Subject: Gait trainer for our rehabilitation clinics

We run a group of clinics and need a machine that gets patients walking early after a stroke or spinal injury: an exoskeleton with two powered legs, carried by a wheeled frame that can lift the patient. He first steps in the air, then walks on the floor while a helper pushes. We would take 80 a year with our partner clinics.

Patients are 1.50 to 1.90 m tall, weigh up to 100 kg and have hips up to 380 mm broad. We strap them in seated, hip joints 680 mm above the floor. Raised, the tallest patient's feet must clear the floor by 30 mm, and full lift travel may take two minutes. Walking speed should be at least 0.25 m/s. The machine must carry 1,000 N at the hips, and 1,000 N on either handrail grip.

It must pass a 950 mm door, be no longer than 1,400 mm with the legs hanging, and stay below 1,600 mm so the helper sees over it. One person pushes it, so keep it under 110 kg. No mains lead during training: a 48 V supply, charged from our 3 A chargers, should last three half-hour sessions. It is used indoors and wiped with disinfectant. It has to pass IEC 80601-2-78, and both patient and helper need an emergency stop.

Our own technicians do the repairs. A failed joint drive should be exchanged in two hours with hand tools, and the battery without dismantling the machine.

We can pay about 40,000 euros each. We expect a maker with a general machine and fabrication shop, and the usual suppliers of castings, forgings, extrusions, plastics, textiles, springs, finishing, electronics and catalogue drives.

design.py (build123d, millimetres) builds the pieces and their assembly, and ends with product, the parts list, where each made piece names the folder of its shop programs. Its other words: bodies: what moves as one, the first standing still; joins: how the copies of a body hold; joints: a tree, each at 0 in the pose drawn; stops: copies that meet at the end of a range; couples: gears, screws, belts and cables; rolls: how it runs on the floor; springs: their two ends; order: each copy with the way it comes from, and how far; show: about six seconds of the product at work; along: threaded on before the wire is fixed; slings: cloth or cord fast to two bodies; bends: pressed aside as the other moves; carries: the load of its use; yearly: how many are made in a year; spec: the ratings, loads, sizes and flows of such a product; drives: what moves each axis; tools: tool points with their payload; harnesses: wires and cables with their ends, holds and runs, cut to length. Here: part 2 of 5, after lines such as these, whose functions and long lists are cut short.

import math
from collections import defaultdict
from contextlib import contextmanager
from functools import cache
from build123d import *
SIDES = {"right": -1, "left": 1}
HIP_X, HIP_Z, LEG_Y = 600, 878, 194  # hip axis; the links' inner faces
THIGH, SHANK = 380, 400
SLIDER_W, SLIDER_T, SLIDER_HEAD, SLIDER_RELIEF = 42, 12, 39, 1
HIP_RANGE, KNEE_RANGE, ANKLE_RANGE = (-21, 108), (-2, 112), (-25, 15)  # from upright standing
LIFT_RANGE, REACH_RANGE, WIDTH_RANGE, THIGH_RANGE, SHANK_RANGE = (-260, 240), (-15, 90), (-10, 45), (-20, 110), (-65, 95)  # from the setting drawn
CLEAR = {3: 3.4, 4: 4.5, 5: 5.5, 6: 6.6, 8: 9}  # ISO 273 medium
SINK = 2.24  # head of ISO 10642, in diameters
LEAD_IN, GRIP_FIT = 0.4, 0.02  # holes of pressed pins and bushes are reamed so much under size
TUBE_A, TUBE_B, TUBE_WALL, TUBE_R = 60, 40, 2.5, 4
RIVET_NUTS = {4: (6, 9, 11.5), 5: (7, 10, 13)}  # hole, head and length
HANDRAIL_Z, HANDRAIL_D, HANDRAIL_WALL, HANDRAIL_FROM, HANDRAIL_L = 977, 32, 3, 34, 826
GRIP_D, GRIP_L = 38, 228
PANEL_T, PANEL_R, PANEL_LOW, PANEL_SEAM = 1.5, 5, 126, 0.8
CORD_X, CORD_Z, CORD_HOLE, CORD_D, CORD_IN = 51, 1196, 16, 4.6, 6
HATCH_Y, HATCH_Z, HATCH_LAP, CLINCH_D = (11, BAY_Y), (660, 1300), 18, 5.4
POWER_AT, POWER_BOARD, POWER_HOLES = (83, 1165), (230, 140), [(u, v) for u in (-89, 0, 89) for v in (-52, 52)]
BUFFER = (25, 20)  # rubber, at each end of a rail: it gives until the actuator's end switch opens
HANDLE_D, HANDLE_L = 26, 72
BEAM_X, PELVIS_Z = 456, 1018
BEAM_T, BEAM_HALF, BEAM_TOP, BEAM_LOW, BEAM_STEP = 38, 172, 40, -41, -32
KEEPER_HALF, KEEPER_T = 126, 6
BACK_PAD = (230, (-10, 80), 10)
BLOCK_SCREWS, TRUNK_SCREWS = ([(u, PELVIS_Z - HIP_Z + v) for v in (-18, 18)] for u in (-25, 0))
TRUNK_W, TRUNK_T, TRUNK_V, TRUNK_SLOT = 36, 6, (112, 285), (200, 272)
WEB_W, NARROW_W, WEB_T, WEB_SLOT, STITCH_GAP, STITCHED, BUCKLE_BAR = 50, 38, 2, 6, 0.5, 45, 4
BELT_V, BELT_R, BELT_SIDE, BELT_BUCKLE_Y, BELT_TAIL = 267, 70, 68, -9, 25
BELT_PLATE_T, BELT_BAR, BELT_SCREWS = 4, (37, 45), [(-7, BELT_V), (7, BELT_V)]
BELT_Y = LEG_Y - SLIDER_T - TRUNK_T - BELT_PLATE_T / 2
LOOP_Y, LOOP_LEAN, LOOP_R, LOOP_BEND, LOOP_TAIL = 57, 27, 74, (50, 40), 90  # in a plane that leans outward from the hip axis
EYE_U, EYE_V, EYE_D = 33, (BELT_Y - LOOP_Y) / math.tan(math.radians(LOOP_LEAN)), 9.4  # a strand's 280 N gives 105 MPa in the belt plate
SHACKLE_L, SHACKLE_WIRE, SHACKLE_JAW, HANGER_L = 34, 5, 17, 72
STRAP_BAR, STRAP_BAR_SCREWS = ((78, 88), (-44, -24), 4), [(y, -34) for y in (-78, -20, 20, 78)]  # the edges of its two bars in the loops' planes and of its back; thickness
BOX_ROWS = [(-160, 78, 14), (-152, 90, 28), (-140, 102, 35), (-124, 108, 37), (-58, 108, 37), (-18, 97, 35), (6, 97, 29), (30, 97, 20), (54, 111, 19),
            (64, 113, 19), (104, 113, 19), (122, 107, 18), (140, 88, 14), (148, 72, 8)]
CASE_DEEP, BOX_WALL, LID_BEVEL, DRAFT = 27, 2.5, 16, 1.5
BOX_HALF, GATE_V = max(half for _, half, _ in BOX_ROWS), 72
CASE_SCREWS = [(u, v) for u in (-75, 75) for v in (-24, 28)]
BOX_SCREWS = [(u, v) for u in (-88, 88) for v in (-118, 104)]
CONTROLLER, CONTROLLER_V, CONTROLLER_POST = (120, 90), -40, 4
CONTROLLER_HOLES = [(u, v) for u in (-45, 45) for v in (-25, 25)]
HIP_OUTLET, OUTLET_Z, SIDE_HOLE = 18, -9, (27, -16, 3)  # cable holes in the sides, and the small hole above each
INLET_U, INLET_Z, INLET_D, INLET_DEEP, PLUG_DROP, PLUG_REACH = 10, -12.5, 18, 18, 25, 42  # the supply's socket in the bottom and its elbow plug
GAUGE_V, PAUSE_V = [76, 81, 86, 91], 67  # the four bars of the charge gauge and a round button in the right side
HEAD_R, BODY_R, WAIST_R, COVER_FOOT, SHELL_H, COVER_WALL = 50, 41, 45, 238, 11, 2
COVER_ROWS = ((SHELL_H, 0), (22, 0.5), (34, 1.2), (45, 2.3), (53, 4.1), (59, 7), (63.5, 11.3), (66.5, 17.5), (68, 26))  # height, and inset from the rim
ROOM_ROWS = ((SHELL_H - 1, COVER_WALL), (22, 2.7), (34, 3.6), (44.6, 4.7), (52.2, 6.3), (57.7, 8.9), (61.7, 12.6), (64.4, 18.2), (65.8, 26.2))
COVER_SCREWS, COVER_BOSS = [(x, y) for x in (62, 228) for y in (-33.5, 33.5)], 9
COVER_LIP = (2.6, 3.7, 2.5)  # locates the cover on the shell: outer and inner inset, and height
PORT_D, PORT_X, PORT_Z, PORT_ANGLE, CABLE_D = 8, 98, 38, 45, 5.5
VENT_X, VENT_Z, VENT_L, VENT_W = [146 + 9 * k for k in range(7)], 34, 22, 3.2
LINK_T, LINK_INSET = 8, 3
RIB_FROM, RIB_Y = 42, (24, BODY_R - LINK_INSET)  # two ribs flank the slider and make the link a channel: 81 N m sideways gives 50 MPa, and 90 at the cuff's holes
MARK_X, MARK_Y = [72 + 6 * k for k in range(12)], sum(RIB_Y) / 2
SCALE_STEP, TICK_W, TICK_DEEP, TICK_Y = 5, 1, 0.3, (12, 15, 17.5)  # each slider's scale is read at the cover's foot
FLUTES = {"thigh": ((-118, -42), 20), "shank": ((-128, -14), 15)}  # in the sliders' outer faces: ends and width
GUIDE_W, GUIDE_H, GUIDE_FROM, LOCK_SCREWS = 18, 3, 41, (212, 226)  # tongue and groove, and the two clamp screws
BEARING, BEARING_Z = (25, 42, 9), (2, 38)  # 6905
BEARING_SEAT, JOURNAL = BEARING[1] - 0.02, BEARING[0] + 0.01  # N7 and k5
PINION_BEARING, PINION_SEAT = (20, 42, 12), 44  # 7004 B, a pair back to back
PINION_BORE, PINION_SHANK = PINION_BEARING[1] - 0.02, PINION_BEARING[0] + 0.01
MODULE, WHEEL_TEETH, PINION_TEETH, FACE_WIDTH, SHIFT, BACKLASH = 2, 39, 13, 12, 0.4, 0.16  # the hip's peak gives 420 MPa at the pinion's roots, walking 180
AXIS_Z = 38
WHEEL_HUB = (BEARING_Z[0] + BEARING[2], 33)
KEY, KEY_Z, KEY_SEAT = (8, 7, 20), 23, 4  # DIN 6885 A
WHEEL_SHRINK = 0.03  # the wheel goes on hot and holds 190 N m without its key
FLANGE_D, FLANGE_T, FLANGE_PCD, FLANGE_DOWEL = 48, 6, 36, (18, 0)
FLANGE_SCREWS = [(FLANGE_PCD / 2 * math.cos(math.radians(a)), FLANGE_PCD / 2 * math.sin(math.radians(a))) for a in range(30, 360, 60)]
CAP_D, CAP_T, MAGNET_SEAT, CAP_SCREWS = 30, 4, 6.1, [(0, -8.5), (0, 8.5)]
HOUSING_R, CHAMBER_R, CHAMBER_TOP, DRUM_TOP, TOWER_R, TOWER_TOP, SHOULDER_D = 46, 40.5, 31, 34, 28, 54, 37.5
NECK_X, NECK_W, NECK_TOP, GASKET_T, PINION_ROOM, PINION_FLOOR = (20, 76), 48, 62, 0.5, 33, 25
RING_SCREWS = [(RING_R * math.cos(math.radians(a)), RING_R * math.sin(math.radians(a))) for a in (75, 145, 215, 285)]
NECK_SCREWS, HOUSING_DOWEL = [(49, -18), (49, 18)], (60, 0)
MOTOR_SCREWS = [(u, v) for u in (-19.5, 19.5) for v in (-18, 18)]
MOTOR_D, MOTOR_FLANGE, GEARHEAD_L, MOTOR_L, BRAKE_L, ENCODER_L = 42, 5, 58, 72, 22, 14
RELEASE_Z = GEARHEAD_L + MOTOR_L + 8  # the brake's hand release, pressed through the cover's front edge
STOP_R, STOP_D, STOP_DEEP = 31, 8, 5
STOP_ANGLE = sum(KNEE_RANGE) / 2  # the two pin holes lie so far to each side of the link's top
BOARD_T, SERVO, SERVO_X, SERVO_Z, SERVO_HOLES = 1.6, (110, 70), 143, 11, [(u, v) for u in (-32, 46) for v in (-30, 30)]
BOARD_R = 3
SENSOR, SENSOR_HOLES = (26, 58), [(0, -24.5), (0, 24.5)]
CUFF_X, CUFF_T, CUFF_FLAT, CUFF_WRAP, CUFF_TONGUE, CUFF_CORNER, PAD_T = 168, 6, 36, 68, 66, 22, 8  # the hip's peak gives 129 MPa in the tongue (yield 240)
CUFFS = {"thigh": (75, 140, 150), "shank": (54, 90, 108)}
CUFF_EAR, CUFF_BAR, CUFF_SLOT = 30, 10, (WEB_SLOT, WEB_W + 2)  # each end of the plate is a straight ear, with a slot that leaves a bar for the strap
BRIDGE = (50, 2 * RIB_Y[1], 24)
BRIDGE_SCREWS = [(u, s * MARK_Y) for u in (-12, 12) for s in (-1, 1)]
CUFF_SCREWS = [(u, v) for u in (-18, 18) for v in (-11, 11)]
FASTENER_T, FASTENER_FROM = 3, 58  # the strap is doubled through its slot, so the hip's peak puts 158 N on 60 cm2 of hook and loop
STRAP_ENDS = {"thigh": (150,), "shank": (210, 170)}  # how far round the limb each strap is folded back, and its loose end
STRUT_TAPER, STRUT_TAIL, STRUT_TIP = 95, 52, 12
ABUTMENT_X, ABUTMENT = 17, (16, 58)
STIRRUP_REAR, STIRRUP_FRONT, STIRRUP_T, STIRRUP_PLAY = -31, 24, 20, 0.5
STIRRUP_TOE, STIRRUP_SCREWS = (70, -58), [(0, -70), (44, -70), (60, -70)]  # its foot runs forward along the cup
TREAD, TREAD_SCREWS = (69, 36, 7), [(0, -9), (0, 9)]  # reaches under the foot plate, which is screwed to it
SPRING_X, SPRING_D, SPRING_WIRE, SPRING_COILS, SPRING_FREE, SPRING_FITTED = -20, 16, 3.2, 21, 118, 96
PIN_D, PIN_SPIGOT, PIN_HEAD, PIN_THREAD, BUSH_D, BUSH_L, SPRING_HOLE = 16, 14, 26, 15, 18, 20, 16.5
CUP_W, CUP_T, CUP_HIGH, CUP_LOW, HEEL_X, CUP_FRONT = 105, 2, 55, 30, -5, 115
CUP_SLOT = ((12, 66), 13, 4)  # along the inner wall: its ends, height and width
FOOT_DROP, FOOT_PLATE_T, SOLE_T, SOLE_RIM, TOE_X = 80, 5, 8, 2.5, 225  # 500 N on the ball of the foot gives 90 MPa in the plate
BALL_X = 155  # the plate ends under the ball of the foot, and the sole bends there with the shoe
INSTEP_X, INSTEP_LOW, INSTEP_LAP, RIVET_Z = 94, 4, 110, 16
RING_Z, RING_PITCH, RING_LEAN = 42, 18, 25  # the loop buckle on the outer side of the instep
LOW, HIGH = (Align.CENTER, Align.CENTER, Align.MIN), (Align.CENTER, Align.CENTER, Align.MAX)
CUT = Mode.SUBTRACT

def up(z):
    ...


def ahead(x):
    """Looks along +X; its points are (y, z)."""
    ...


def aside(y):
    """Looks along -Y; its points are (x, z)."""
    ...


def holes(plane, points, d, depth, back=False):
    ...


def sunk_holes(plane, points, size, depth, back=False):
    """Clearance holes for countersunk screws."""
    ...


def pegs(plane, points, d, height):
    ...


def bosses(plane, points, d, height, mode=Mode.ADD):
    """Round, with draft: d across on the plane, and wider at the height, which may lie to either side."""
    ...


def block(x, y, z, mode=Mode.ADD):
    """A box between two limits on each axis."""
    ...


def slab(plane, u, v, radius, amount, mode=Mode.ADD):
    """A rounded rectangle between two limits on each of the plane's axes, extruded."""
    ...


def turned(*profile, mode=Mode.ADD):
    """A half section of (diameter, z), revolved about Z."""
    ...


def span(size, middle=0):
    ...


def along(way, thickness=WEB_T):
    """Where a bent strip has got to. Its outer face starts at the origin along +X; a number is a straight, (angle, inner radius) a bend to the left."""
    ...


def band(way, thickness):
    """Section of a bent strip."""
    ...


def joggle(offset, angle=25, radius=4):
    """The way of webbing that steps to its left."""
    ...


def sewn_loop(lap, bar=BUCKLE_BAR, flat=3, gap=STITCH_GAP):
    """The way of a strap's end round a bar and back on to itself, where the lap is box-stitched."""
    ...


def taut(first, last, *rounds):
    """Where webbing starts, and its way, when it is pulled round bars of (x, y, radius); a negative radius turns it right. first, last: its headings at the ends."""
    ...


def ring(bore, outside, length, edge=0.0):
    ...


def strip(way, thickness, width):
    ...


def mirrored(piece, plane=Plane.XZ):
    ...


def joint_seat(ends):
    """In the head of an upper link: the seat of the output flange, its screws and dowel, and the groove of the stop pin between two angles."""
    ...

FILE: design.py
def make_trunk_upright():
    with BuildPart() as upright:
        slab(Plane.XY, span(TRUNK_W), TRUNK_V, 6, TRUNK_T)
        with BuildSketch():
            with Locations(*[(u, sum(TRUNK_SLOT) / 2) for u, _ in BELT_SCREWS]):
                SlotOverall(TRUNK_SLOT[1] - TRUNK_SLOT[0], 6, rotation=90)
        extrude(amount=TRUNK_T, mode=CUT)
        holes(up(TRUNK_T), TRUNK_SCREWS, CLEAR[6], TRUNK_T)
    return upright.part


def box_rows(wall):
    """The lumbar box's rows, moved in by a wall."""
    ends = {0: wall, len(BOX_ROWS) - 1: -wall}
    return [(v + ends.get(k, 0), half - (0.3 if k in ends else 1.15) * wall, deep - (0.5 if k in ends else 1.1) * wall) for k, (v, half, deep) in enumerate(BOX_ROWS)]


def box_outline(wall):
    edge = [(half, v) for v, half, _ in box_rows(wall)]
    with BuildSketch() as view:
        Polygon(*edge, *[(-u, v) for u, v in reversed(edge)], align=None)
    return view.sketch


def lid_body(wall):
    """The lumbar lid as a solid, or the room in it: a skirt, a wide bevel and a back that swells below the waist."""
    with BuildPart() as body:
        for v, half, deep in box_rows(wall):
            lean = {BOX_ROWS[0][0] + wall: -DRAFT, BOX_ROWS[-1][0] - wall: DRAFT}.get(v, 0)
            with BuildSketch(aside(v).rotated((lean, 0, 0))) as section:
                edge = [(half, 0), (half - 0.4 * deep * math.radians(2 * DRAFT), 0.4 * deep), (half - LID_BEVEL, deep)]
                Polygon(*edge, *[(-u, w) for u, w in reversed(edge)], align=None)
                fillet(section.vertices().group_by(Axis.Y)[-1], 12)
        loft(ruled=True)
    return body.part


def lid_room():
    with BuildPart() as room:
        add(lid_body(BOX_WALL))
        bosses(Plane.XY, BOX_SCREWS, 7.6, 2 * CASE_DEEP, CUT)
        for u, v in BOX_SCREWS:
            pegs(Plane.XY, [(u, v)], 4, 6)
            with Locations((u, v, 6)):
                Cone(2, 1.6, min(BOX_ROWS, key=lambda row: abs(row[0] - v))[2] - 10, align=LOW)
    return room.part


def make_lumbar_lid():
    """X points to the wearer's right, Y up, Z to the rear from the seam."""
    with BuildPart() as lid:
        add(lid_body(0))
        add(lid_room(), mode=CUT)
    return lid.part


def case_wall(at, outward):
    """A place on the lumbar case's drafted wall, with Z outward; at is measured on the rim's outline."""
    outward, lean = Vector(outward), math.tan(math.radians(DRAFT))
    return Plane(Vector(at) + outward * (at[2] * lean), outward.rotate(Axis.Z, 90), outward - Vector(0, 0, lean))


def case_ports():
    """The drilled holes of the lumbar case: place and diameter."""
    waist = min(half for _, half, _ in BOX_ROWS[4:9])
    ports = {"inlet": (case_wall((INLET_U, BOX_ROWS[0][0], INLET_Z), (0, -1)), INLET_D)}
    for side, s in SIDES.items():
        ports[side] = case_wall((-s * waist, HIP_OUTLET, OUTLET_Z), (-s, 0)), PORT_D
        ports[f"{side} hole"] = case_wall((-s * waist, *SIDE_HOLE[:2]), (-s, 0)), SIDE_HOLE[2]
    return ports


def case_shape(wall):
    with BuildPart() as shape:
        extrude(box_outline(wall), CASE_DEEP - wall, dir=(0, 0, -1))
        draft(shape.faces().filter_by(Axis.Z, reverse=True), Plane.XY, -DRAFT)
    return shape.part


def case_body():
    with BuildPart() as body:
        add(case_shape(0))
        bosses(up(-BOX_WALL), BOX_SCREWS, 6.6, -CASE_DEEP, CUT)  # wells of the lid's screws
    return body.part


def case_ribs():  # their tips locate the lid
    with BuildPart() as ribs:
        for v, half, _ in (box_rows(BOX_WALL)[k] for k in (4, 10)):
            for s in (-1, 1):
                with BuildSketch(up(3)):
                    with Locations((s * (half - 2.3), v - 8)):
                        Rectangle(4, 1.2)
                extrude(amount=-CASE_DEEP - 2, taper=-DRAFT / 2)
    return ribs.part


def case_room():
    floor, posts = BOX_WALL - CASE_DEEP, [(u, CONTROLLER_V + v) for u, v in CONTROLLER_HOLES]
    with BuildPart() as room:
        add(case_shape(BOX_WALL))
        add(case_ribs(), mode=CUT)
        bosses(Plane.XY, BOX_SCREWS, 10.5, -CASE_DEEP, CUT)
        pegs(up(-BOX_WALL), BOX_SCREWS, CLEAR[3], BOX_WALL)
        bosses(up(floor + CONTROLLER_POST), posts, 8, -CONTROLLER_POST, CUT)
        pegs(up(floor - 1), posts, 4, CONTROLLER_POST + 1)
        pegs(up(-CASE_DEEP), CASE_SCREWS, CLEAR[4], BOX_WALL)
    return room.part


def gauge_blades():
    with BuildPart() as blades:
        with BuildSketch(ahead(BOX_HALF + 4)):
            with Locations(*[(v, -CASE_DEEP / 2) for v in GAUGE_V]):
                RectangleRounded(2.2, 12, 0.8)
            with Locations((PAUSE_V, -CASE_DEEP / 2)):
                Circle(3.5)
        extrude(amount=-9, taper=1)
    return blades.part


def make_lumbar_case():
    with BuildPart() as case:
        add(case_body())
        add(case_room(), mode=CUT)
        add(case_ribs())
        add(gauge_blades(), mode=CUT)
        for port, d in case_ports().values():
            holes(port.offset(1), [(0, 0)], d, 6)
    return case.part


def make_back_pad():
    with BuildPart() as pad:
        slab(Plane.XY, span(BACK_PAD[0]), BACK_PAD[1], 30, BACK_PAD[2])
    return pad.part


# Each half of the belt is sewn round the bar of its plate. The right one ends in the buckle; the left one passes through that, with 250 to let out.
BELT_BEND = (BELT_SIDE, BELT_R - BELT_PLATE_T / 2)
BELT_HALF = BELT_Y - BELT_BEND[1]
BELT_START, BELT_ROUND = taut(math.degrees(STITCHED / BELT_R) - 180, 90, (*BELT_BEND, WEB_T + STITCH_GAP - BELT_R), *[(u, 0, BELT_PLATE_T / 2) for u in BELT_BAR[::-1]], (*BELT_BEND, BELT_R))
BELT_OVER = [52, *joggle(-2 * WEB_T)]
BELT_WAYS = {"right": [*BELT_ROUND, BELT_HALF + BELT_BUCKLE_Y, *sewn_loop(1.5 * WEB_W, gap=WEB_T)],
             "left": [*BELT_ROUND, *BELT_OVER, 2 * BELT_HALF - along(BELT_OVER).position.X, (90, BELT_R + 2 * WEB_T), BELT_TAIL]}
# The front strand of a leg loop runs straight up to the eye, through its buckle, the hanger and the shackle.
HANGER_FOOT = [(-step[0], step[1]) if isinstance(step, tuple) else step for step in reversed(sewn_loop(STITCHED))]
HANGER_WAY = [*HANGER_FOOT, HANGER_L, *sewn_loop(STITCHED, SHACKLE_WIRE)]
HANGER_OFF = 3 * WEB_T + BUCKLE_BAR
EYE, EYE_OFF = Vector(EYE_U, EYE_V / math.cos(math.radians(LOOP_LEAN))), HANGER_OFF + WEB_T + SHACKLE_WIRE / 2
STRAND_L = math.sqrt(EYE.length ** 2 - (LOOP_R - EYE_OFF) ** 2)
BUCKLE_AT = STRAND_L - SHACKLE_L - HANGER_L


def leg_loop_ways():
    """A leg loop in three lengths: sewn round the strap bar; under the wearer, where it is padded; and up through its buckle."""
    (angle, radius), ((low, top), _, thick) = LOOP_BEND, STRAP_BAR
    turn, behind = math.radians(angle), HIP_X - BEAM_X - BEAM_T - KEEPER_T - radius
    bend_v = (behind * math.cos(turn) - LOOP_R + radius + WEB_T) / math.sin(turn)
    lean = math.degrees(math.acos((LOOP_R - EYE_OFF) / EYE.length) - math.atan2(EYE.Y, EYE.X))
    return ([*sewn_loop(1.5 * NARROW_W, thick, top - low + 4)[::-1], top - bend_v, LOOP_BEND],
            [behind * math.sin(turn) + bend_v * math.cos(turn), (180 - angle - lean, LOOP_R - WEB_T)],
            [BUCKLE_AT + 12, (-180, 8), LOOP_TAIL])


LOOP_REAR, LOOP_SEAT, LOOP_FRONT = leg_loop_ways()
LOOP_WAY = LOOP_REAR + LOOP_SEAT + LOOP_FRONT
LOOP_PAD_WAY = [LOOP_SEAT[0], (LOOP_SEAT[1][0], LOOP_R - WEB_T - PAD_T), 100]


def make_right_waist_belt():
    return strip(BELT_WAYS["right"], WEB_T, WEB_W)


def make_left_waist_belt():
    return strip(BELT_WAYS["left"], WEB_T, WEB_W)


def make_left_belt_plate():  # bolted through to the hip block, so the wearer's weight never rests on the upright's slots
    half, front, low, top = TRUNK_W / 2, BELT_BAR[1], EYE_V - 12, BELT_V + WEB_W / 2 + 7
    with BuildPart() as plate:
        with BuildSketch() as outline:
            Polygon((-half, TRUNK_V[0]), (half, TRUNK_V[0]), (half, low), (front, low), (front, top), (-half, top), align=None)
            fillet(outline.vertices(), 6)
        extrude(amount=BELT_PLATE_T)
        slab(Plane.XY, (BELT_BAR[0] - WEB_SLOT, BELT_BAR[0]), span(WEB_W + 2, BELT_V), 0.9, BELT_PLATE_T, CUT)
        holes(up(BELT_PLATE_T), [(EYE_U, EYE_V)], EYE_D, BELT_PLATE_T)
        holes(up(BELT_PLATE_T), BELT_SCREWS, 5, BELT_PLATE_T)
        holes(up(BELT_PLATE_T), TRUNK_SCREWS, CLEAR[6], BELT_PLATE_T)
    return plate.part


def make_right_belt_plate():
    return mirrored(make_left_belt_plate(), Plane.YZ)


def make_strap_bar():  # each of its slotted ends lies square to a leg loop
    (low, top), back, thick = STRAP_BAR
    loop, half = Pos(LOOP_Y, HIP_Z - PELVIS_Z) * Rot(0, 0, -LOOP_LEAN), NARROW_W / 2 + 8
    end = [tuple((loop * Pos(*p)).position)[:2] for p in ((-half, low), (half, low), (half, top + 16))]
    with BuildPart() as bar:
        with BuildSketch() as outline:
            Polygon((0, back[0]), (LOOP_Y, back[0]), *end, (STRAP_BAR_SCREWS[-1][0] + 12, back[1]), (0, back[1]), align=None)
            fillet([v for v in outline.vertices() if v.X > 1], 4)
            with Locations(loop * Pos(0, top + WEB_SLOT / 2)):
                RectangleRounded(NARROW_W + 2, WEB_SLOT, 0.9, mode=CUT)
            mirror(about=Plane.YZ)
        extrude(amount=thick)
        sunk_holes(up(thick), STRAP_BAR_SCREWS, 5, thick)
    return bar.part


def make_leg_loop():
    return strip(LOOP_WAY, WEB_T, NARROW_W)


def make_loop_pad():
    return strip(LOOP_PAD_WAY, PAD_T, WEB_W)


def make_loop_hanger():  # folded round the bars of buckle and shackle, and sewn through its three layers
    return strip(HANGER_WAY, WEB_T, NARROW_W)


# ---------------------------------------------------------------- drive module
def cover_outline(inset=0.0):
    """Plan of a leg cover: round head, blended waist, straight flanks and a round foot."""
    head, half, blend = HEAD_R - inset, BODY_R - inset, WAIST_R + inset
    waist = math.sqrt((HEAD_R + WAIST_R) ** 2 - (BODY_R + WAIST_R) ** 2)
    touch = Vector(waist, BODY_R + WAIST_R).normalized() * head
    with BuildSketch() as plan:
        with BuildLine():
            ThreePointArc((touch.X, touch.Y), (-head, 0), (touch.X, -touch.Y))
            RadiusArc((touch.X, -touch.Y), (waist, -half), blend)
            Line((waist, -half), (COVER_FOOT, -half))
            ThreePointArc((COVER_FOOT, -half), (COVER_FOOT + half, 0), (COVER_FOOT, half))
            Line((COVER_FOOT, half), (waist, half))
            RadiusArc((waist, half), (touch.X, touch.Y), blend)
        make_face()
    return plan.face()


def cover_ports(rear):
    """The three cable holes and the brake release of a cover whose rear edge lies at Y = rear x BODY_R, with Z outward."""
    slant = Vector(1, 0, 0).rotate(Axis.Z, rear * PORT_ANGLE)
    return {"top": Plane((-HEAD_R, 0, PORT_Z + 2), z_dir=(-1, 0, 0)).offset(-1.65), "rear": Plane((PORT_X, rear * BODY_R, PORT_Z), z_dir=(0, rear, 0)).offset(-1.45),
            "foot": Plane(Vector(COVER_FOOT, 0, PORT_Z - 12) + slant * BODY_R, z_dir=slant).offset(-0.6),
            "release": Plane((NECK_X[1] + RELEASE_Z, -rear * BODY_R, AXIS_Z), z_dir=(0, -rear, 0)).offset(-1.45)}


def cover_body(rows):
    with BuildPart() as body:
        loft([up(z) * cover_outline(inset) for z, inset in rows])
    return body.part


def vent_blades():
    with BuildPart() as blades:
        with BuildSketch(aside(-BODY_R - 4)):
            with Locations(*[(x, VENT_Z) for x in VENT_X]):
                RectangleRounded(VENT_W, VENT_L, 1.2)
        extrude(amount=-10, taper=1)
    return blades.part


@cache
def make_right_leg_cover():
    with BuildPart() as cover:
        add(cover_body(COVER_ROWS))
        add(cover_body(ROOM_ROWS), mode=CUT)
        add(vent_blades(), mode=CUT)
        for port in cover_ports(-1).values():
            holes(port.offset(1), [(0, 0)], PORT_D, 6)
    return cover.part


def make_left_leg_cover():
    return mirrored(make_right_leg_cover())


def make_inner_shell():
    """The pale rim that the cover is bonded on; its bosses take the screws from the link."""
    with BuildPart() as shell:
        extrude(up(SHELL_H) * cover_outline(), SHELL_H - 0.6, dir=(0, 0, -1))
        fillet(shell.edges().group_by(Axis.Z)[0], 1.5)
        extrude(cover_outline(LINK_INSET - 0.4), SHELL_H, dir=(0, 0, 1), mode=CUT)
        outer, inner, high = COVER_LIP
        extrude(up(SHELL_H - high) * cover_outline(outer), 2 * high, dir=(0, 0, 1))
        extrude(cover_outline(inner), SHELL_H + high, dir=(0, 0, 1), mode=CUT)
        for x, y in COVER_SCREWS:
            for wide, edge, top in ((2 * COVER_BOSS, BODY_R - 1, SHELL_H), (COVER_BOSS, BODY_R - LINK_INSET + 0.3, SHELL_H + 6)):
                slab(up(LINK_T), span(wide, x), (y - math.copysign(COVER_BOSS / 2, y), math.copysign(edge, y)), 1, top - LINK_T)
        holes(up(LINK_T), COVER_SCREWS, 4, SHELL_H, back=True)
        block((COVER_FOOT, COVER_FOOT + BODY_R), span(GUIDE_W + 2), (0, GUIDE_H + 1), CUT)
    return shell.part


def stop_pin_at(side):
    return -STOP_R * math.cos(math.radians(STOP_ANGLE)), side * STOP_R * math.sin(math.radians(STOP_ANGLE))


def make_link():
    top = WHEEL_HUB[0] + 2
    posts = [(SERVO_X + u, v) for u, v in SERVO_HOLES]
    with BuildPart() as link:
        extrude(cover_outline(LINK_INSET), LINK_T, dir=(0, 0, 1))
        for s in (-1, 1):
            slab(Plane.XY, (RIB_FROM, COVER_FOOT), [s * y for y in RIB_Y], 6, -SLIDER_T)
        Cylinder(CHAMBER_R - 0.02, LINK_T + 3, align=LOW)  # pilot of the gear housing
        Cylinder(BEARING[1] / 2 + 3, top, align=LOW)
        pegs(Plane.XY, posts, 7, SERVO_Z)
        slab(Plane.XY, (LOCK_SCREWS[0] - 9, LOCK_SCREWS[1] + 9), span(18), 8, SERVO_Z + 0.5)
        slab(Plane.XY, (GUIDE_FROM, COVER_FOOT + 2 * BODY_R), span(GUIDE_W), 5.5, GUIDE_H + 0.3, CUT)
        holes(Plane.XY, [(0, 0)], BEARING_SEAT, WHEEL_HUB[0], back=True)
        holes(up(top), [(0, 0)], SHOULDER_D, top)
        holes(Plane.XY, [stop_pin_at(s) for s in (-1, 1)], STOP_D - GRIP_FIT, LINK_T + 0.6, back=True)
        holes(up(top), [HOUSING_DOWEL], 5 - GRIP_FIT, top)
        holes(up(SERVO_Z), posts, 3, 7)
        holes(up(top), [(x, 0) for x in LOCK_SCREWS], 6, top)
        holes(up(-SLIDER_T), [(CUFF_X + u, v) for u, v in BRIDGE_SCREWS], 5, 14, back=True)
        sunk_holes(up(-SLIDER_T), COVER_SCREWS, 3, SLIDER_T + LINK_T, back=True)
        holes(Plane.XY, RING_SCREWS, CLEAR[3], LINK_T, back=True)
        holes(Plane.XY, RING_SCREWS, 6, 3.2, back=True)
        sunk_holes(Plane.XY, NECK_SCREWS, 5, top, back=True)
        holes(up(-SLIDER_T), [(x, s * MARK_Y) for x in MARK_X for s in (-1, 1)], 3, 0.5, back=True)
    return link.part


def housing_plan():
    with BuildSketch() as plan:
        Circle(HOUSING_R)
        with Locations((NECK_X[1] / 2, 0)):
            Rectangle(NECK_X[1], NECK_W)
        fillet([v for v in plan.vertices() if 0 < v.X < HOUSING_R], 10)
    return plan.sketch


def make_gear_housing():
    foot = LINK_T + GASKET_T
    with BuildPart() as housing:
        extrude(up(foot) * housing_plan(), DRUM_TOP - foot)
        pegs(up(foot), [(0, 0)], 2 * TOWER_R, TOWER_TOP - foot)
        block((0, NECK_X[1]), span(NECK_W), (foot, TOWER_TOP))
        fillet([e for e in housing.edges().filter_by(Axis.Z) if 0 < e.center().X < NECK_X[0]], 8)
        block((NECK_X[0], NECK_X[1]), span(NECK_W), (TOWER_TOP, NECK_TOP))
        turned((0, foot), (2 * CHAMBER_R, foot), (2 * CHAMBER_R, CHAMBER_TOP), (SHOULDER_D, CHAMBER_TOP), (SHOULDER_D, BEARING_Z[1]), (BEARING_SEAT, BEARING_Z[1]),
               (BEARING_SEAT, NECK_TOP), (0, NECK_TOP), mode=CUT)
        holes(up(NECK_TOP), [(0, 0)], BEARING[1] + 2, NECK_TOP - TOWER_TOP)
        holes(ahead(NECK_X[1]), [(0, AXIS_Z)], PINION_BORE, NECK_X[1] - PINION_SEAT)
        holes(ahead(NECK_X[1]), [(0, AXIS_Z)], PINION_ROOM, NECK_X[1] - PINION_FLOOR)
        holes(ahead(NECK_X[1]), [(u, AXIS_Z + v) for u, v in MOTOR_SCREWS], 4, 11)
        holes(up(TOWER_TOP), SENSOR_HOLES, 3, 7)
        holes(up(foot), RING_SCREWS, 3, 10, back=True)
        holes(up(foot), NECK_SCREWS, 5, 12, back=True)
        holes(up(foot), [HOUSING_DOWEL], 5, 6, back=True)
    return housing.part


def make_housing_gasket():
    with BuildPart() as gasket:
        extrude(housing_plan(), GASKET_T)
        for points, d in (([(0, 0)], 2 * CHAMBER_R + 0.2), (RING_SCREWS, 3.2), ([*NECK_SCREWS, HOUSING_DOWEL], CLEAR[5])):
            holes(up(GASKET_T), points, d, GASKET_T)
    return gasket.part


def make_output_shaft():
    d, low, top = JOURNAL, -SLIDER_RELIEF - FLANGE_T, BEARING_Z[1] + BEARING[2] - 0.2
    flange = FLANGE_D - 0.04
    with BuildPart() as shaft:
        turned((0, low), (flange - 1, low), (flange, low + 0.5), (flange, -SLIDER_RELIEF), (CAP_D, -SLIDER_RELIEF), (CAP_D, BEARING_Z[0]), (d, BEARING_Z[0]),
               (d, top - 0.5), (d - 1, top), (0, top))
        with BuildSketch(ahead(BEARING[0] / 2 - KEY_SEAT)):
            with Locations((0, KEY_Z)):
                SlotOverall(KEY[2], KEY[0], rotation=90)
        extrude(amount=KEY[1], mode=CUT)
        holes(up(-SLIDER_RELIEF), FLANGE_SCREWS, 5, FLANGE_T)
        holes(up(-SLIDER_RELIEF), [FLANGE_DOWEL], 5 - GRIP_FIT, FLANGE_T)
        holes(up(top), CAP_SCREWS, 4, 11)
    return shaft.part


def make_wheel_spacer():  # faced to suit, so that the shaft's cap leaves the bearings no end play
    return ring(BEARING[0] + 0.1, CAP_D, BEARING_Z[1] - WHEEL_HUB[1])


def make_shaft_cap():
    with BuildPart() as cap:
        Cylinder(CAP_D / 2, CAP_T, align=LOW)
        holes(up(CAP_T), [(0, 0)], MAGNET_SEAT, 3)
        sunk_holes(up(CAP_T), CAP_SCREWS, 4, CAP_T)
    return cap.part


def make_bearing_ring():  # faced to suit: the gearhead's pilot clamps the pinion bearings through it
    return ring(PINION_ROOM, PINION_BEARING[1] - 0.1, NECK_X[1] - PINION_SEAT - 2 * PINION_BEARING[2] - 2)


def bare_board(size, points):
    with BuildPart() as board:
        slab(Plane.XY, span(size[0]), span(size[1]), BOARD_R, BOARD_T)
        holes(up(BOARD_T), points, 3.2, BOARD_T)
    return board.part


def make_servo_board():
    return bare_board(SERVO, SERVO_HOLES)


def make_knee_servo_board():  # the servo board with the resistor that ends the bus
    return bare_board(SERVO, SERVO_HOLES)


def make_encoder_board():
    return bare_board(SENSOR, SENSOR_HOLES)


def make_controller_board():
    return bare_board(CONTROLLER, CONTROLLER_HOLES)


def make_power_board():
    return bare_board(POWER_BOARD, POWER_HOLES)

# ---------------------------------------------------------------- sliders, cuffs and feet
def slider_top(length, travel):
    """Where a slider begins, measured from the axis at its lower end."""
    return LOCK_SCREWS[0] - travel[1] - length - 10


def scale_ticks(length, travel):
    """Place and ends of the tick that stands at the cover's rim at each setting; those of the tens are longer."""
    rim = COVER_FOOT + math.sqrt(BODY_R ** 2 - TICK_Y[2] ** 2)
    return [(rim - setting, TICK_Y[setting % 10 > 0], TICK_Y[2]) for setting in range(length + travel[0], length + travel[1] + 1, SCALE_STEP)]


def slider_guide(length, travel):
    """The tongue that runs in the link's groove, the slot whose ends stop on the two clamp screws, and the scale."""
    first, last = LOCK_SCREWS[0] - travel[1] - length, LOCK_SCREWS[1] - travel[0] - length
    slab(Plane.XY, (first - 10, min(last + 10, COVER_FOOT + 30 - length)), span(GUIDE_W - 0.1), 6, GUIDE_H)
    with BuildSketch(up(-SLIDER_T)) as slot:
        with Locations(((first + last) / 2, 0)):
            SlotOverall(last - first + 6, CLEAR[6])
    extrude(slot.sketch, SLIDER_T + GUIDE_H, mode=CUT)
    with BuildSketch() as ticks:
        for x, inner, outer in scale_ticks(length, travel):
            with Locations((x, (inner + outer) / 2)):
                SlotCenterToCenter(outer - inner, TICK_W, rotation=90)
    extrude(ticks.sketch, -TICK_DEEP, mode=CUT)


def flute(limb):
    ends, wide = FLUTES[limb]
    slab(Plane.XY, ends, span(wide), 7.2, -SLIDER_RELIEF, CUT)


def make_thigh_slider():
    """X points down from the knee axis."""
    top, half = slider_top(THIGH, THIGH_RANGE), SLIDER_W / 2
    with BuildPart() as slider:
        with BuildSketch(up(-SLIDER_T)) as outline:
            Polygon((top, -half), (0, -half), (0, half), (top, half), align=None)
            Circle(SLIDER_HEAD)
            fillet([v for v in outline.vertices() if top + 1 < v.X < 0], 40)
            fillet(outline.vertices().group_by(Axis.X)[0], 6)
        extrude(amount=SLIDER_T)
        holes(Plane.XY, [(0, 0)], 2 * HEAD_R + 6, SLIDER_RELIEF)
        slider_guide(THIGH, THIGH_RANGE)
        flute("thigh")
        joint_seat([180 + STOP_ANGLE - a for a in KNEE_RANGE])
    return slider.part


def make_ankle_strut():
    """X points down from the ankle axis."""
    top, half = slider_top(SHANK, SHANK_RANGE), SLIDER_W / 2
    edge = [(top, -half), (-STRUT_TAPER, -half), (STRUT_TAIL + STRUT_TIP, -STRUT_TIP)]
    with BuildPart() as strut:
        with BuildSketch(up(-SLIDER_T)) as outline:
            Polygon(*edge, *[(x, -y) for x, y in reversed(edge)], align=None)
            fillet(outline.vertices().group_by(Axis.X)[-1], STRUT_TIP - 2)
            fillet(outline.vertices().group_by(Axis.X)[0], 6)
        extrude(amount=SLIDER_T)
        slider_guide(SHANK, SHANK_RANGE)
        flute("shank")
        slab(up(-SLIDER_T), (-ABUTMENT_X - ABUTMENT[0], -ABUTMENT_X), span(ABUTMENT[1]), 2, -STIRRUP_PLAY - STIRRUP_T)  # seat of the spring and of both stops
        holes(Plane.XY, [(0, 0)], PIN_SPIGOT - GRIP_FIT, SLIDER_T)
    return strut.part


def make_left_stirrup():
    """X points forward from the ankle axis, Z up. Its two top slopes stop on the strut's abutment."""
    (reach, wide, thick), plate = TREAD, -FOOT_DROP - FOOT_PLATE_T
    slope = lambda x, angle: (x, (ABUTMENT_X - x * math.sin(math.radians(angle))) / math.cos(math.radians(angle)))
    foot = [(STIRRUP_REAR, ABUTMENT_X - SPRING_FITTED - 4), (-wide / 2, plate - thick), (STIRRUP_TOE[0], plate - thick), STIRRUP_TOE, (STIRRUP_FRONT, CUP_LOW - FOOT_DROP)]
    with BuildPart() as stirrup:
        with BuildSketch(Plane.XZ) as side:
            Polygon(*foot, *(slope(x, ANKLE_RANGE[x > 0]) for x in (STIRRUP_FRONT, 5, -7, STIRRUP_REAR)), align=None)
            fillet(side.vertices().sort_by_distance(foot[-1])[0], 12)
        extrude(amount=STIRRUP_T / 2, both=True)
        block(span(wide), (-STIRRUP_T / 2 - reach, 0), (plate - thick, plate))
        holes(aside(-STIRRUP_T / 2), [(0, 0)], BUSH_D - GRIP_FIT, STIRRUP_T)
        holes(aside(-STIRRUP_T / 2), STIRRUP_SCREWS, 5, STIRRUP_T)
        holes(up(plate), [(x, y - (STIRRUP_T + CUP_W) / 2) for x, y in TREAD_SCREWS], 5, thick)
        holes(up(ABUTMENT_X), [(SPRING_X, 0)], SPRING_HOLE, SPRING_FITTED)
    return stirrup.part


def make_right_stirrup():
    return mirrored(make_left_stirrup())


def make_ankle_pin():  # pressed through the whole thickness of the strut
    d, journal, end = PIN_D - 0.05, STIRRUP_T + STIRRUP_PLAY + 0.1, SLIDER_T - 0.2
    with BuildPart() as pin:
        turned((0, -journal - 2.5), (PIN_HEAD - 2, -journal - 2.5), (PIN_HEAD, -journal - 1.5), (PIN_HEAD, -journal), (d, -journal), (d, 0),
               (PIN_SPIGOT + 0.01, 0), (PIN_SPIGOT + 0.01, end - 0.8), (PIN_SPIGOT - 0.6, end), (0, end))
        holes(up(end), [(0, 0)], 6, PIN_THREAD)
    return pin.part


def make_toe_spring():  # behind the pin: lifts the toe
    return ring(SPRING_D - 2 * SPRING_WIRE, SPRING_D, SPRING_FITTED)


CUP_WAY = [CUP_FRONT - HEEL_X, (180, CUP_W / 2 - CUP_T), CUP_FRONT - HEEL_X]
# The foot strap comes over the instep from the inner side, is pulled tight through the buckle, and closes on itself with hook and loop.
RING_WAY = [RING_Z - INSTEP_LOW, *sewn_loop(RING_Z - INSTEP_LOW + along(sewn_loop(0)).position.X)]
RING_AT = Pos(RING_WAY[0], WEB_T + BUCKLE_BAR / 2) * Rot(0, 0, -RING_LEAN)
INSTEP_END = (Pos(0, CUP_W + WEB_T) * RING_AT * Pos(RING_PITCH + 6, -BUCKLE_BAR / 2)).position
INSTEP_R = INSTEP_END.Y / (1 + math.cos(math.radians(RING_LEAN)))
INSTEP_WAY = [INSTEP_END.X - INSTEP_R * math.sin(math.radians(RING_LEAN)), (180 - RING_LEAN, INSTEP_R - WEB_T), 6, (-180, BUCKLE_BAR / 2), 6, (-INSTEP_LAP, INSTEP_R + BUCKLE_BAR)]
INSTEP_RIVETS = [(RIVET_Z - INSTEP_LOW, s * 10) for s in (-1, 1)]


def make_left_heel_cup():
    """X points back from the outer front corner, Y across the foot."""
    bend = CUP_FRONT - HEEL_X
    with BuildPart() as cup:
        extrude(band(CUP_WAY, CUP_T), CUP_HIGH, dir=(0, 0, 1))
        with BuildSketch(Plane.XZ) as side:
            Polygon((0, 0), (bend + CUP_W, 0), (bend + CUP_W, CUP_HIGH), (bend + 8, CUP_HIGH), (bend - 16, CUP_LOW), (0, CUP_LOW), align=None)
            fillet([v for v in side.vertices() if v.Y > 1 and v.X < bend + 20], 9)
        extrude(amount=-CUP_W, mode=Mode.INTERSECT)
        holes(aside(0), [(CUP_FRONT - x, FOOT_DROP + z) for x, z in STIRRUP_SCREWS], CLEAR[5], CUP_T)
        holes(aside(0), [(CUP_FRONT - INSTEP_X + v, RIVET_Z) for _, v in INSTEP_RIVETS], 4.2, CUP_W)
        ends, height, wide = CUP_SLOT
        slab(aside(CUP_W), [CUP_FRONT - x for x in ends], span(wide, height), 1.9, CUP_T, CUT)
    return cup.part


def make_right_heel_cup():
    return mirrored(make_left_heel_cup(), aside(CUP_W / 2))


def footprint(margin, thickness, front, corner):
    half = CUP_W / 2 + margin
    with BuildPart() as part:
        with BuildSketch() as plan:
            Polygon((HEEL_X, -half), (front, -half), (front, half), (HEEL_X, half), align=None)
            fillet(plan.vertices().group_by(Axis.X)[-1], corner)
            with Locations((HEEL_X, 0)):
                Circle(half)
        extrude(amount=-thickness)
    return part.part


def make_foot_plate():
    with BuildPart() as plate:
        add(footprint(0, FOOT_PLATE_T, BALL_X, 20))
        sunk_holes(Plane.XY, TREAD_SCREWS, 5, FOOT_PLATE_T)
    return plate.part


def make_sole():
    """Notched for the stirrup; the right one lies the other way up."""
    with BuildPart() as sole:
        add(footprint(SOLE_RIM, SOLE_T, TOE_X + SOLE_RIM, CUP_W / 2))
        slab(Plane.XY, span(TREAD[1] + 2), (CUP_W / 2 - TREAD[0] - 1, CUP_W), 1, -SOLE_T, CUT)
        slab(Plane.XY, (0, STIRRUP_TOE[0] + 1), (CUP_W / 2 - 1, CUP_W), 1, -SOLE_T, CUT)
    return sole.part


def make_foot_strap():
    with BuildPart() as strap:
        add(strip(INSTEP_WAY, WEB_T, NARROW_W))
        holes(aside(0), INSTEP_RIVETS, 4.2, WEB_T)
    return strap.part


def make_buckle_strap():
    with BuildPart() as strap:
        add(strip(RING_WAY, WEB_T, NARROW_W))
        holes(aside(0), INSTEP_RIVETS, 4.2, 3 * WEB_T)
    return strap.part


def make_cuff_bridge():  # spans the slider from rib to rib
    long, wide, high = BRIDGE
    with BuildPart() as bridge:
        slab(up(-SLIDER_T), span(long), span(wide), 5, SLIDER_T - high)
        block(span(long), span(SLIDER_W + 2), (-SLIDER_T - 1, 0), CUT)
        for s in (-1, 1):
            block(span(long), (s * (RIB_Y[0] + 2), s * wide), (-high, -SLIDER_T - 5), CUT)
        holes(Plane.XY, BRIDGE_SCREWS, CLEAR[5], high)
        holes(Plane.XY, CUFF_SCREWS, 5, high)
    return bridge.part


def cuff_way(limb):
    return [CUFF_EAR + CUFF_FLAT, (CUFF_WRAP, CUFFS[limb][0]), CUFF_EAR]


def cuff(limb):
    """A rolled plate with round corners, between a flat tongue and an ear."""
    radius, high, _ = CUFFS[limb]
    centre, tip = Vector(CUFF_EAR + CUFF_FLAT, radius + CUFF_T), along(cuff_way(limb), CUFF_T)
    mid, shoulder, corner = radius + CUFF_T / 2, 16, min(CUFF_CORNER, (high - CUFF_TONGUE) / 2 - 3)
    with BuildPart() as plate:
        add(strip(cuff_way(limb), CUFF_T, high))
        with BuildSketch(mode=Mode.PRIVATE) as necks:
            far = centre + Vector(0, -2 * radius).rotate(Axis.Z, shoulder)
            Polygon((-1, far.Y), (far.X, far.Y), (centre.X, centre.Y), (-1, radius), align=None)
            with Locations(tip):
                Rectangle(2 * CUFF_EAR, 4 * CUFF_T)
        for s in (-1, 1):
            extrude(up(s * CUFF_TONGUE / 2) * necks.sketch, high, dir=(0, 0, s), mode=CUT)
        turn = math.degrees(math.asin(corner / 6 / mid))
        for angle, way in ((shoulder + turn, -1), (CUFF_WRAP - turn, 1)):
            out = Vector(0, -1, 0).rotate(Axis.Z, angle)
            with BuildSketch(Plane(centre + out * mid, x_dir=out.rotate(Axis.Z, 90), z_dir=out)):
                for s in (-1, 1):
                    with Locations((way * (corner / 6 + 0.3), s * (high / 2 + 0.1))):
                        Rectangle(2 * corner, 2 * corner)
                        with Locations((-way * corner, -s * corner)):
                            Circle(corner, mode=CUT)
            extrude(amount=9, both=True, mode=CUT)
        sunk_holes(aside(CUFF_T), [(CUFF_EAR + CUFF_FLAT / 2 + v, u) for u, v in CUFF_SCREWS], 5, CUFF_T, back=True)
        for end, s in ((Location(), 1), (tip, -1)):
            slab(Plane(end * aside(CUFF_T).location), (s * CUFF_BAR, s * (CUFF_BAR + CUFF_SLOT[0])), span(CUFF_SLOT[1]), 0.9, CUFF_T, CUT)
    return plate.part


def make_thigh_cuff():
    return cuff("thigh")


def make_shank_cuff():
    return cuff("shank")


def pad_way(limb):
    radius = CUFFS[limb][0] - PAD_T
    return [(180, radius), CUFF_FLAT, (165, radius)]


def make_thigh_pad():
    return strip(pad_way("thigh"), PAD_T, CUFFS["thigh"][2])


def make_shank_pad():
    return strip(pad_way("shank"), PAD_T, CUFFS["shank"][2])


def strap_path(limb):
    """Sewn round the bar of the plate's far ear, round the limb, through the slot in the tongue, and back on to itself with hook and loop."""
    radius, (fold, *loose), bar, tip = CUFFS[limb][0], STRAP_ENDS[limb], CUFF_T / 2, along(cuff_way(limb), CUFF_T)
    near, far, outer = (CUFF_EAR, radius + CUFF_T), (CUFF_EAR + CUFF_FLAT, radius + CUFF_T), -radius - WEB_T - FASTENER_T
    sewn = [(*far, -radius - WEB_T - STITCH_GAP), *[(p.X, p.Y, -bar) for x in (0, -CUFF_BAR) for p in [(tip * Pos(x, bar)).position]]]
    back = [(CUFF_BAR, bar, -bar), (0, bar, -bar), (*near, outer), *[(*far, outer)] * (fold > 180)]
    start, way = taut(CUFF_WRAP + math.degrees((CUFF_EAR + 1.5 * WEB_W) / radius) - 180, 180 - fold, *sewn, (*far, radius), (*near, radius), *back)
    return start, way + loose


def make_thigh_strap():
    return strip(strap_path("thigh")[1], WEB_T, WEB_W)


def make_shank_strap():
    return strip(strap_path("shank")[1], WEB_T, WEB_W)


# ---------------------------------------------------------------- bought parts
CAP_HEAD = {3: 5.5, 4: 7, 5: 8.5, 6: 10, 8: 13}
BUTTON_HEAD = {3: 5.7, 4: 7.6, 5: 9.5, 6: 10.5}
HEX_KEY = {3: (2.5, 2), 4: (3, 2.5), 5: (4, 3), 6: (5, 4), 8: (6, 5)}
STANDARD = {"Cap": "ISO4762", "Button": "ISO7380", "Countersunk": "ISO10642"}


def make_screw(kind, d, length):
    heads = {"Cap": lambda: [(d, 0), (CAP_HEAD[d], 0), (CAP_HEAD[d], 0.9 * d), (0.9 * CAP_HEAD[d], d), (0, d)],
             "Button": lambda: [(d, 0), *[(BUTTON_HEAD[d] * a, d * b) for a, b in ((1, 0), (1, 0.08), (0.9, 0.22), (0.72, 0.42), (0.45, 0.55), (0, 0.55))]],
             "Countersunk": lambda: [(d, (1 - SINK) * d / 2), (SINK * d, 0), (0, 0)]}[kind]()
    with BuildPart() as screw:
        turned((0, -length), (0.8 * d, -length), (d, 0.1 * d - length), *heads)
        with BuildSketch(up(heads[-1][1])):
            RegularPolygon(HEX_KEY[d][kind != "Cap"] / 2, 6, major_radius=False)
        extrude(amount=-d * (0.55 if kind == "Cap" else 0.35), mode=CUT)
    return screw.part


def make_dowel(d, length):
    with BuildPart() as dowel:
        Cylinder(d / 2, length, align=LOW)
        chamfer(dowel.edges().filter_by(GeomType.CIRCLE), min(0.1 * d, 0.6))
    return dowel.part


def make_collar_nut():
    with BuildPart() as nut:
        with BuildSketch():
            RegularPolygon(6.5, 6, major_radius=False)
        extrude(amount=6.8)
        turned((0, 6.8), (12.2, 6.8), (10.4, 9.2), (0, 9.2))
        Hole(4)
    return nut.part


def make_rivet(grip):
    with BuildPart() as rivet:
        turned((0, 2.4), (4, 1.8), (7, 0), (4, 0), (4, -grip), (7, -grip), (4, -grip - 1.8), (0, -grip - 2.4))
    return rivet.part


def make_cam_buckle(web):
    """The origin lies in the bar that the fixed strap is sewn round; the free strap runs between bed and cam."""
    wide, bed = web + 1, -BUCKLE_BAR / 2 - 2 * WEB_T
    inside = span(wide)
    with BuildPart() as buckle:
        for z in (inside[0] - 2, inside[1]):
            slab(up(z), (-6, 38), (bed - 10, 4), 4, 2)
        pegs(up(inside[0]), [(0, 0)], BUCKLE_BAR, wide)
        block((4.5, 7), (bed, 2), inside)  # the far edge of the fixed strap's slot
        block((7, 34), (bed, bed + 2.5), inside)
        pegs(up(inside[0]), [(28, bed - WEB_T - 3.8)], 8, wide)
        block((2, 28), (bed - 9, bed - 7), inside)
    return buckle.part


def make_shackle_bow():
    """The origin lies in the middle of its pin."""
    ear, half = (SHACKLE_JAW + SHACKLE_WIRE) / 2, NARROW_W / 2 + 6
    side = [(5, ear), (13, ear), (SHACKLE_L - 10, half), (SHACKLE_L, half)]
    with BuildPart() as bow:
        with BuildLine(Plane.XZ):
            FilletPolyline(*side, *[(x, -z) for x, z in reversed(side)], radius=5)
        with BuildSketch(ahead(side[0][0])):
            with Locations((0, ear)):
                Circle(SHACKLE_WIRE / 2)
        sweep()
        for z in (-ear, ear):
            pegs(up(z - 3), [(0, 0)], 13, 6)
        holes(up(2 * ear), [(0, 0)], 6, 4 * ear)
    return bow.part


def make_shackle_pin():
    end = SHACKLE_JAW / 2 + SHACKLE_WIRE + 0.5
    with BuildPart() as pin:
        turned((0, -end), (5, -end), (6, 0.5 - end), (6, end), (10, end), (10, end + 2), (8, end + 3), (0, end + 3))
    return pin.part


def make_foot_buckle():
    with BuildPart() as buckle:
        with BuildLine(Plane.XZ):
            half = NARROW_W / 2 + 6
            FilletPolyline((0, -half), (0, half), (RING_PITCH, half), (RING_PITCH, -half), radius=6, close=True)
        with BuildSketch():
            Circle(BUCKLE_BAR / 2)
        sweep()
    return buckle.part


def make_leg_fastener(limb):
    return strip([(min(STRAP_ENDS[limb][0], 180) - FASTENER_FROM, CUFFS[limb][0] + WEB_T)], FASTENER_T, WEB_W)


def make_foot_fastener():
    return strip([(INSTEP_LAP, INSTEP_R)], BUCKLE_BAR, NARROW_W)


def make_rivet_nut(d):
    body, head, long = RIVET_NUTS[d]
    with BuildPart() as nut:
        turned((d + 0.7, 0), (head, 0), (body, (body - head) / 2), (body, -long), (d, -long), (d, d + 1 - long), (d + 0.7, d + 1 - long))
    return nut.part


def make_clinch_nut():
    with BuildPart() as nut:
        turned((4, -0.9), (CLINCH_D, -0.9), (CLINCH_D, 0), (7.9, 0), (7.9, 2), (4, 2))
    return nut.part


def make_rail_stop():
    d, high = BUFFER
    with BuildPart() as stop:
        turned((0, -18), (5, -18), (6, -17.5), (6, 0), (d, 0), (d, high), (0, high))
    return stop.part


def make_insert():
    with BuildPart() as insert:
        turned((3, 0), (4, 0), (4, -4), (3, -4))
    return insert.part


def make_spindle_rod():
    with BuildPart() as rod:
        Cylinder(6, 80, align=HIGH)
        chamfer(rod.edges().filter_by(GeomType.CIRCLE), 0.6)
    return rod.part


def make_inner_ring(bore, outside, width):
    return ring(bore, bore + 6, width, 0.3)


def make_outer_ring(bore, outside, width):
    """With its balls and two seals, which stand back from the faces."""
    with BuildPart() as outer:
        add(ring(outside - 5, outside, width, 0.3))
        turned((bore + 6.1, 0.5), (outside - 4, 0.5), (outside - 4, width - 0.5), (bore + 6.1, width - 0.5))
    return outer.part


def make_wheel_key():
    with BuildPart() as key:
        with BuildSketch():
            SlotOverall(KEY[2], KEY[0])
        extrude(amount=KEY[1])
    return key.part


def bevel_gear(teeth, mate, shift, back, first_gap):
    """A straight bevel gear with its apex at the origin and its body along +Z, as far as back."""
    cone, reach = math.atan2(teeth, mate), MODULE * math.hypot(teeth, mate) / 2
    pitch, pressure, toe = MODULE * teeth / 2 / math.cos(cone), math.radians(20), 1 - FACE_WIDTH / reach
    tip, root = MODULE * (1 + shift), MODULE * (shift - 1.25)

    def on_back_cone(height, scale=1.0):
        return 2 * scale * (reach * math.sin(cone) + height * math.cos(cone)), scale * (reach * math.cos(cone) - height * math.sin(cone))

    def flank(height, hand, scale):
        roll = math.acos(min(1, pitch * math.cos(pressure) / (pitch + height)))
        half_gap = (math.pi * MODULE / 4 - shift * MODULE * math.tan(pressure) + BACKLASH / 4) / pitch + math.tan(roll) - roll - math.tan(pressure) + pressure
        d, z = on_back_cone(height)
        ray = Vector(d / 2, 0, z).rotate(Axis.Z, hand * math.degrees(half_gap / math.cos(cone)))
        return ray * (scale * reach / ray.dot(Vector(math.sin(cone), 0, math.cos(cone))))

    def gap(scale):
        low = max(root + 0.3, pitch * (math.cos(pressure) - 1))
        left, right = ([flank(h, hand, scale) for h in (root, low, (low + tip) / 2, tip + 0.25)] for hand in (-1, 1))
        return Face(Wire([Edge.make_line(right[0], left[0]), Edge.make_line(*left[:2]), Edge.make_three_point_arc(*left[1:]),
                          Edge.make_three_point_arc(left[3], 0.6 * (left[3] + right[3]) - 0.1 * (left[0] + right[0]), right[3]), Edge.make_three_point_arc(*right[:0:-1]), Edge.make_line(right[1], right[0])]))

    with BuildPart() as space:
        loft([gap(toe - 0.03), gap(1.03)], ruled=True)
    heel, nose = on_back_cone(root - 0.8), on_back_cone(root - 0.8, toe)
    with BuildPart() as gear:
        turned((0, nose[1]), nose, on_back_cone(tip, toe), on_back_cone(tip), heel, (heel[0], back), (0, back))
        with PolarLocations(0, teeth, first_gap):
            add(space.part, mode=CUT)
    return gear.part


def make_bevel_wheel():
    low, top = (AXIS_Z - z for z in WHEEL_HUB)
    with BuildPart() as wheel:
        add(bevel_gear(WHEEL_TEETH, PINION_TEETH, -SHIFT, low - 5, 0))
        turned((0, top), (36, top), (36, low - 0.6), (34.8, low), (0, low))
        holes(up(low), [(0, 0)], JOURNAL - WHEEL_SHRINK, low)
        block((0, BEARING[0] / 2 + 3.3), span(KEY[0] + 0.02), (0, low), CUT)
    return wheel.part


PINION_END = PINION_SEAT + 2 * PINION_BEARING[2]


def make_bevel_pinion():
    with BuildPart() as pinion:
        add(bevel_gear(PINION_TEETH, WHEEL_TEETH, SHIFT, PINION_SEAT - 2, 90))
        turned((0, PINION_SEAT - 2), (25, PINION_SEAT - 2), (25, PINION_SEAT), (PINION_SHANK, PINION_SEAT), (PINION_SHANK, PINION_END - 1),
               (PINION_BEARING[0], PINION_END - 1), (PINION_BEARING[0], PINION_END + 6), (0, PINION_END + 6))
        holes(up(PINION_END + 6), [(0, 0)], 12.02, 24)
        block((0, 7.8), span(4.02), (PINION_END - 17, PINION_END + 6), CUT)
    return pinion.part


def make_pinion_nut():
    with BuildPart() as nut:
        turned((20, 0), (26, 0), (30, 1.5), (30, 5.5), (20, 5.5))
        with PolarLocations(15, 4):
            Box(4, 4, 12, mode=CUT)
    return nut.part


# The gear motor: Z runs back from the gearhead's flange, and X across the link.
MOTOR_END = GEARHEAD_L + MOTOR_L
MOTOR_LEADS = {"phases": (25, 6, MOTOR_END - 8), "brake": (-25, -4, MOTOR_END + BRAKE_L - 8), "feedback": (-22, 9, MOTOR_END + BRAKE_L + ENCODER_L - 8)}


def lead_outlet(name):
    x, y, z = MOTOR_LEADS[name]
    block((math.copysign(12, x), x + math.copysign(3, x)), span(9, y), (z, z + 7))


def make_gearhead_case():
    with BuildPart() as case:
        slab(Plane.XY, span(NECK_W), span(2 * (NECK_TOP - AXIS_Z)), 4, MOTOR_FLANGE)
        turned((0, 0), (PINION_ROOM, 0), (PINION_ROOM, -2), (PINION_BEARING[1] - 0.04, -2), (PINION_BEARING[1] - 0.04, 0), (MOTOR_D, 0), (MOTOR_D, GEARHEAD_L), (0, GEARHEAD_L))
        turned((0, 0), (12.1, 0), (12.1, 16), (34, 16), (34, GEARHEAD_L), (0, GEARHEAD_L), mode=CUT)
        holes(up(MOTOR_FLANGE), MOTOR_SCREWS, CLEAR[4], MOTOR_FLANGE)
    return case.part


def make_planet_carrier():
    with BuildPart() as carrier:
        turned((0, -24), (11, -24), (12, -23.5), (12, 16.1), (33, 16.1), (33, GEARHEAD_L - 2), (9, GEARHEAD_L - 2), (9, GEARHEAD_L - 14), (0, GEARHEAD_L - 14))
        block((0, 7.5), span(4), (-23, -3))
    return carrier.part


def make_motor_stator():
    with BuildPart() as stator:
        turned((6.1, GEARHEAD_L), (MOTOR_D, GEARHEAD_L), (MOTOR_D, MOTOR_END), (6.1, MOTOR_END), (6.1, MOTOR_END - 8), (23, MOTOR_END - 8), (23, GEARHEAD_L + 8), (6.1, GEARHEAD_L + 8))
        lead_outlet("phases")
    return stator.part


def make_motor_rotor():
    """With the sun pinion in front, and the brake disc and the encoder's stub behind."""
    front, rear, tail = GEARHEAD_L + 8.1, MOTOR_END - 8.1, MOTOR_END + BRAKE_L + 8
    with BuildPart() as rotor:
        turned((0, GEARHEAD_L - 13), (8, GEARHEAD_L - 13), (8, GEARHEAD_L - 2), (6, GEARHEAD_L - 2), (6, front), (22, front), (22, rear), (6, rear),
               (6, MOTOR_END + 1), (32, MOTOR_END + 1), (32, MOTOR_END + 4), (6, MOTOR_END + 4), (6, tail), (0, tail))
    return rotor.part


def make_motor_brake():
    with BuildPart() as brake:
        turned((34, MOTOR_END), (MOTOR_D - 2, MOTOR_END), (MOTOR_D - 2, MOTOR_END + BRAKE_L), (8, MOTOR_END + BRAKE_L), (8, MOTOR_END + 4.3), (34, MOTOR_END + 4.3))
        lead_outlet("brake")
        for s in (-1, 1):
            holes(ahead(s * MOTOR_D / 2), [(0, RELEASE_Z)], 3, 11, back=s < 0)
    return brake.part


def make_release_button():
    """Z runs outward from the motor's axis."""
    with BuildPart() as button:
        turned((0, 12), (3, 12), (3, BODY_R - 6), (7, BODY_R - 6), (7, BODY_R + 1), (5, BODY_R + 2), (0, BODY_R + 2))
    return button.part


def make_motor_encoder():
    with BuildPart() as encoder:
        pegs(up(MOTOR_END + BRAKE_L), [(0, 0)], MOTOR_D - 4, ENCODER_L)
        fillet(encoder.edges().group_by(Axis.Z)[-1], 0.8)
        holes(up(MOTOR_END + BRAKE_L), [(0, 0)], 8, 10, back=True)
        lead_outlet("feedback")
    return encoder.part


def make_cable_bush(wall, tail, bore):
    """Rubber strain relief that snaps into a wall."""
    with BuildPart() as bush:
        turned((bore, -wall - 1.5), (PORT_D, -wall - 1.5), (PORT_D + 1.2, -wall), (PORT_D, -wall), (PORT_D, 0), (PORT_D + 2.5, 0), (PORT_D + 2.5, 2), (PORT_D, tail), (bore, tail))
    return bush.part


def make_cord_grommet(bore):
    with BuildPart() as grommet:
        turned((bore, -4), (CORD_HOLE, -4), (CORD_HOLE + 2, -PANEL_T), (CORD_HOLE, -PANEL_T), (CORD_HOLE, 0), (24, 0), (22, 2), (12, 3), (bore, 3))
    return grommet.part


def make_tube_plug(cap):
    with BuildPart() as plug:
        slab(Plane.XY, span(TUBE_A), span(TUBE_B), TUBE_R + 1, cap)
        fillet(plug.edges().group_by(Axis.Z)[-1], 0.75 * cap)
        slab(Plane.XY, span(TUBE_A - 2 * TUBE_WALL), span(TUBE_B - 2 * TUBE_WALL), 2, -12)
        slab(Plane.XY, span(TUBE_A - 10), span(TUBE_B - 10), 2, -12, CUT)
    return plug.part


def make_grip():
    bore = HANDRAIL_D - 1  # stretched on
    with BuildPart() as grip:
        turned((bore, 0), (GRIP_D - 2, 0), (GRIP_D, 2), (GRIP_D, GRIP_L), (GRIP_D - 6, GRIP_L + 4), (0, GRIP_L + 4), (0, GRIP_L), (bore, GRIP_L))
    return grip.part


def make_clamp_handle():
    with BuildPart() as handle:
        with BuildSketch(Plane.XZ):
            with BuildLine():
                Spline((9, 0), (HANDLE_D / 2, 0.35 * HANDLE_L), (10, 0.75 * HANDLE_L), (3, HANDLE_L))
                Polyline((3, HANDLE_L), (0, HANDLE_L), (0, 20), (6, 20), (6, 0), (9, 0))
            make_face()
        revolve(axis=Axis.Z)
    return handle.part


def make_lock_lever():
    with BuildPart() as lever:
        turned((0, 18), (7, 18), (8, 17.5), (8, 0), (14, 0), (14, -22), (20, -22), (18, -46), (0, -46))
        with BuildSketch(Plane.XZ) as side:
            Polygon((0, -26), (0, -42), (62, -58), (64, -50), align=None)
            fillet(side.vertices().sort_by(Axis.X)[2:], 3)
        extrude(amount=5, both=True)
    return lever.part


def make_castor_head():
    with BuildPart() as head:
        turned((0, 25), (10, 25), (12, 24), (12, 0), (40, 0), (44, -2), (44, -5), (12, -5), (12, -7.7), (17, -7.7), (17, -10), (0, -10))
    return head.part
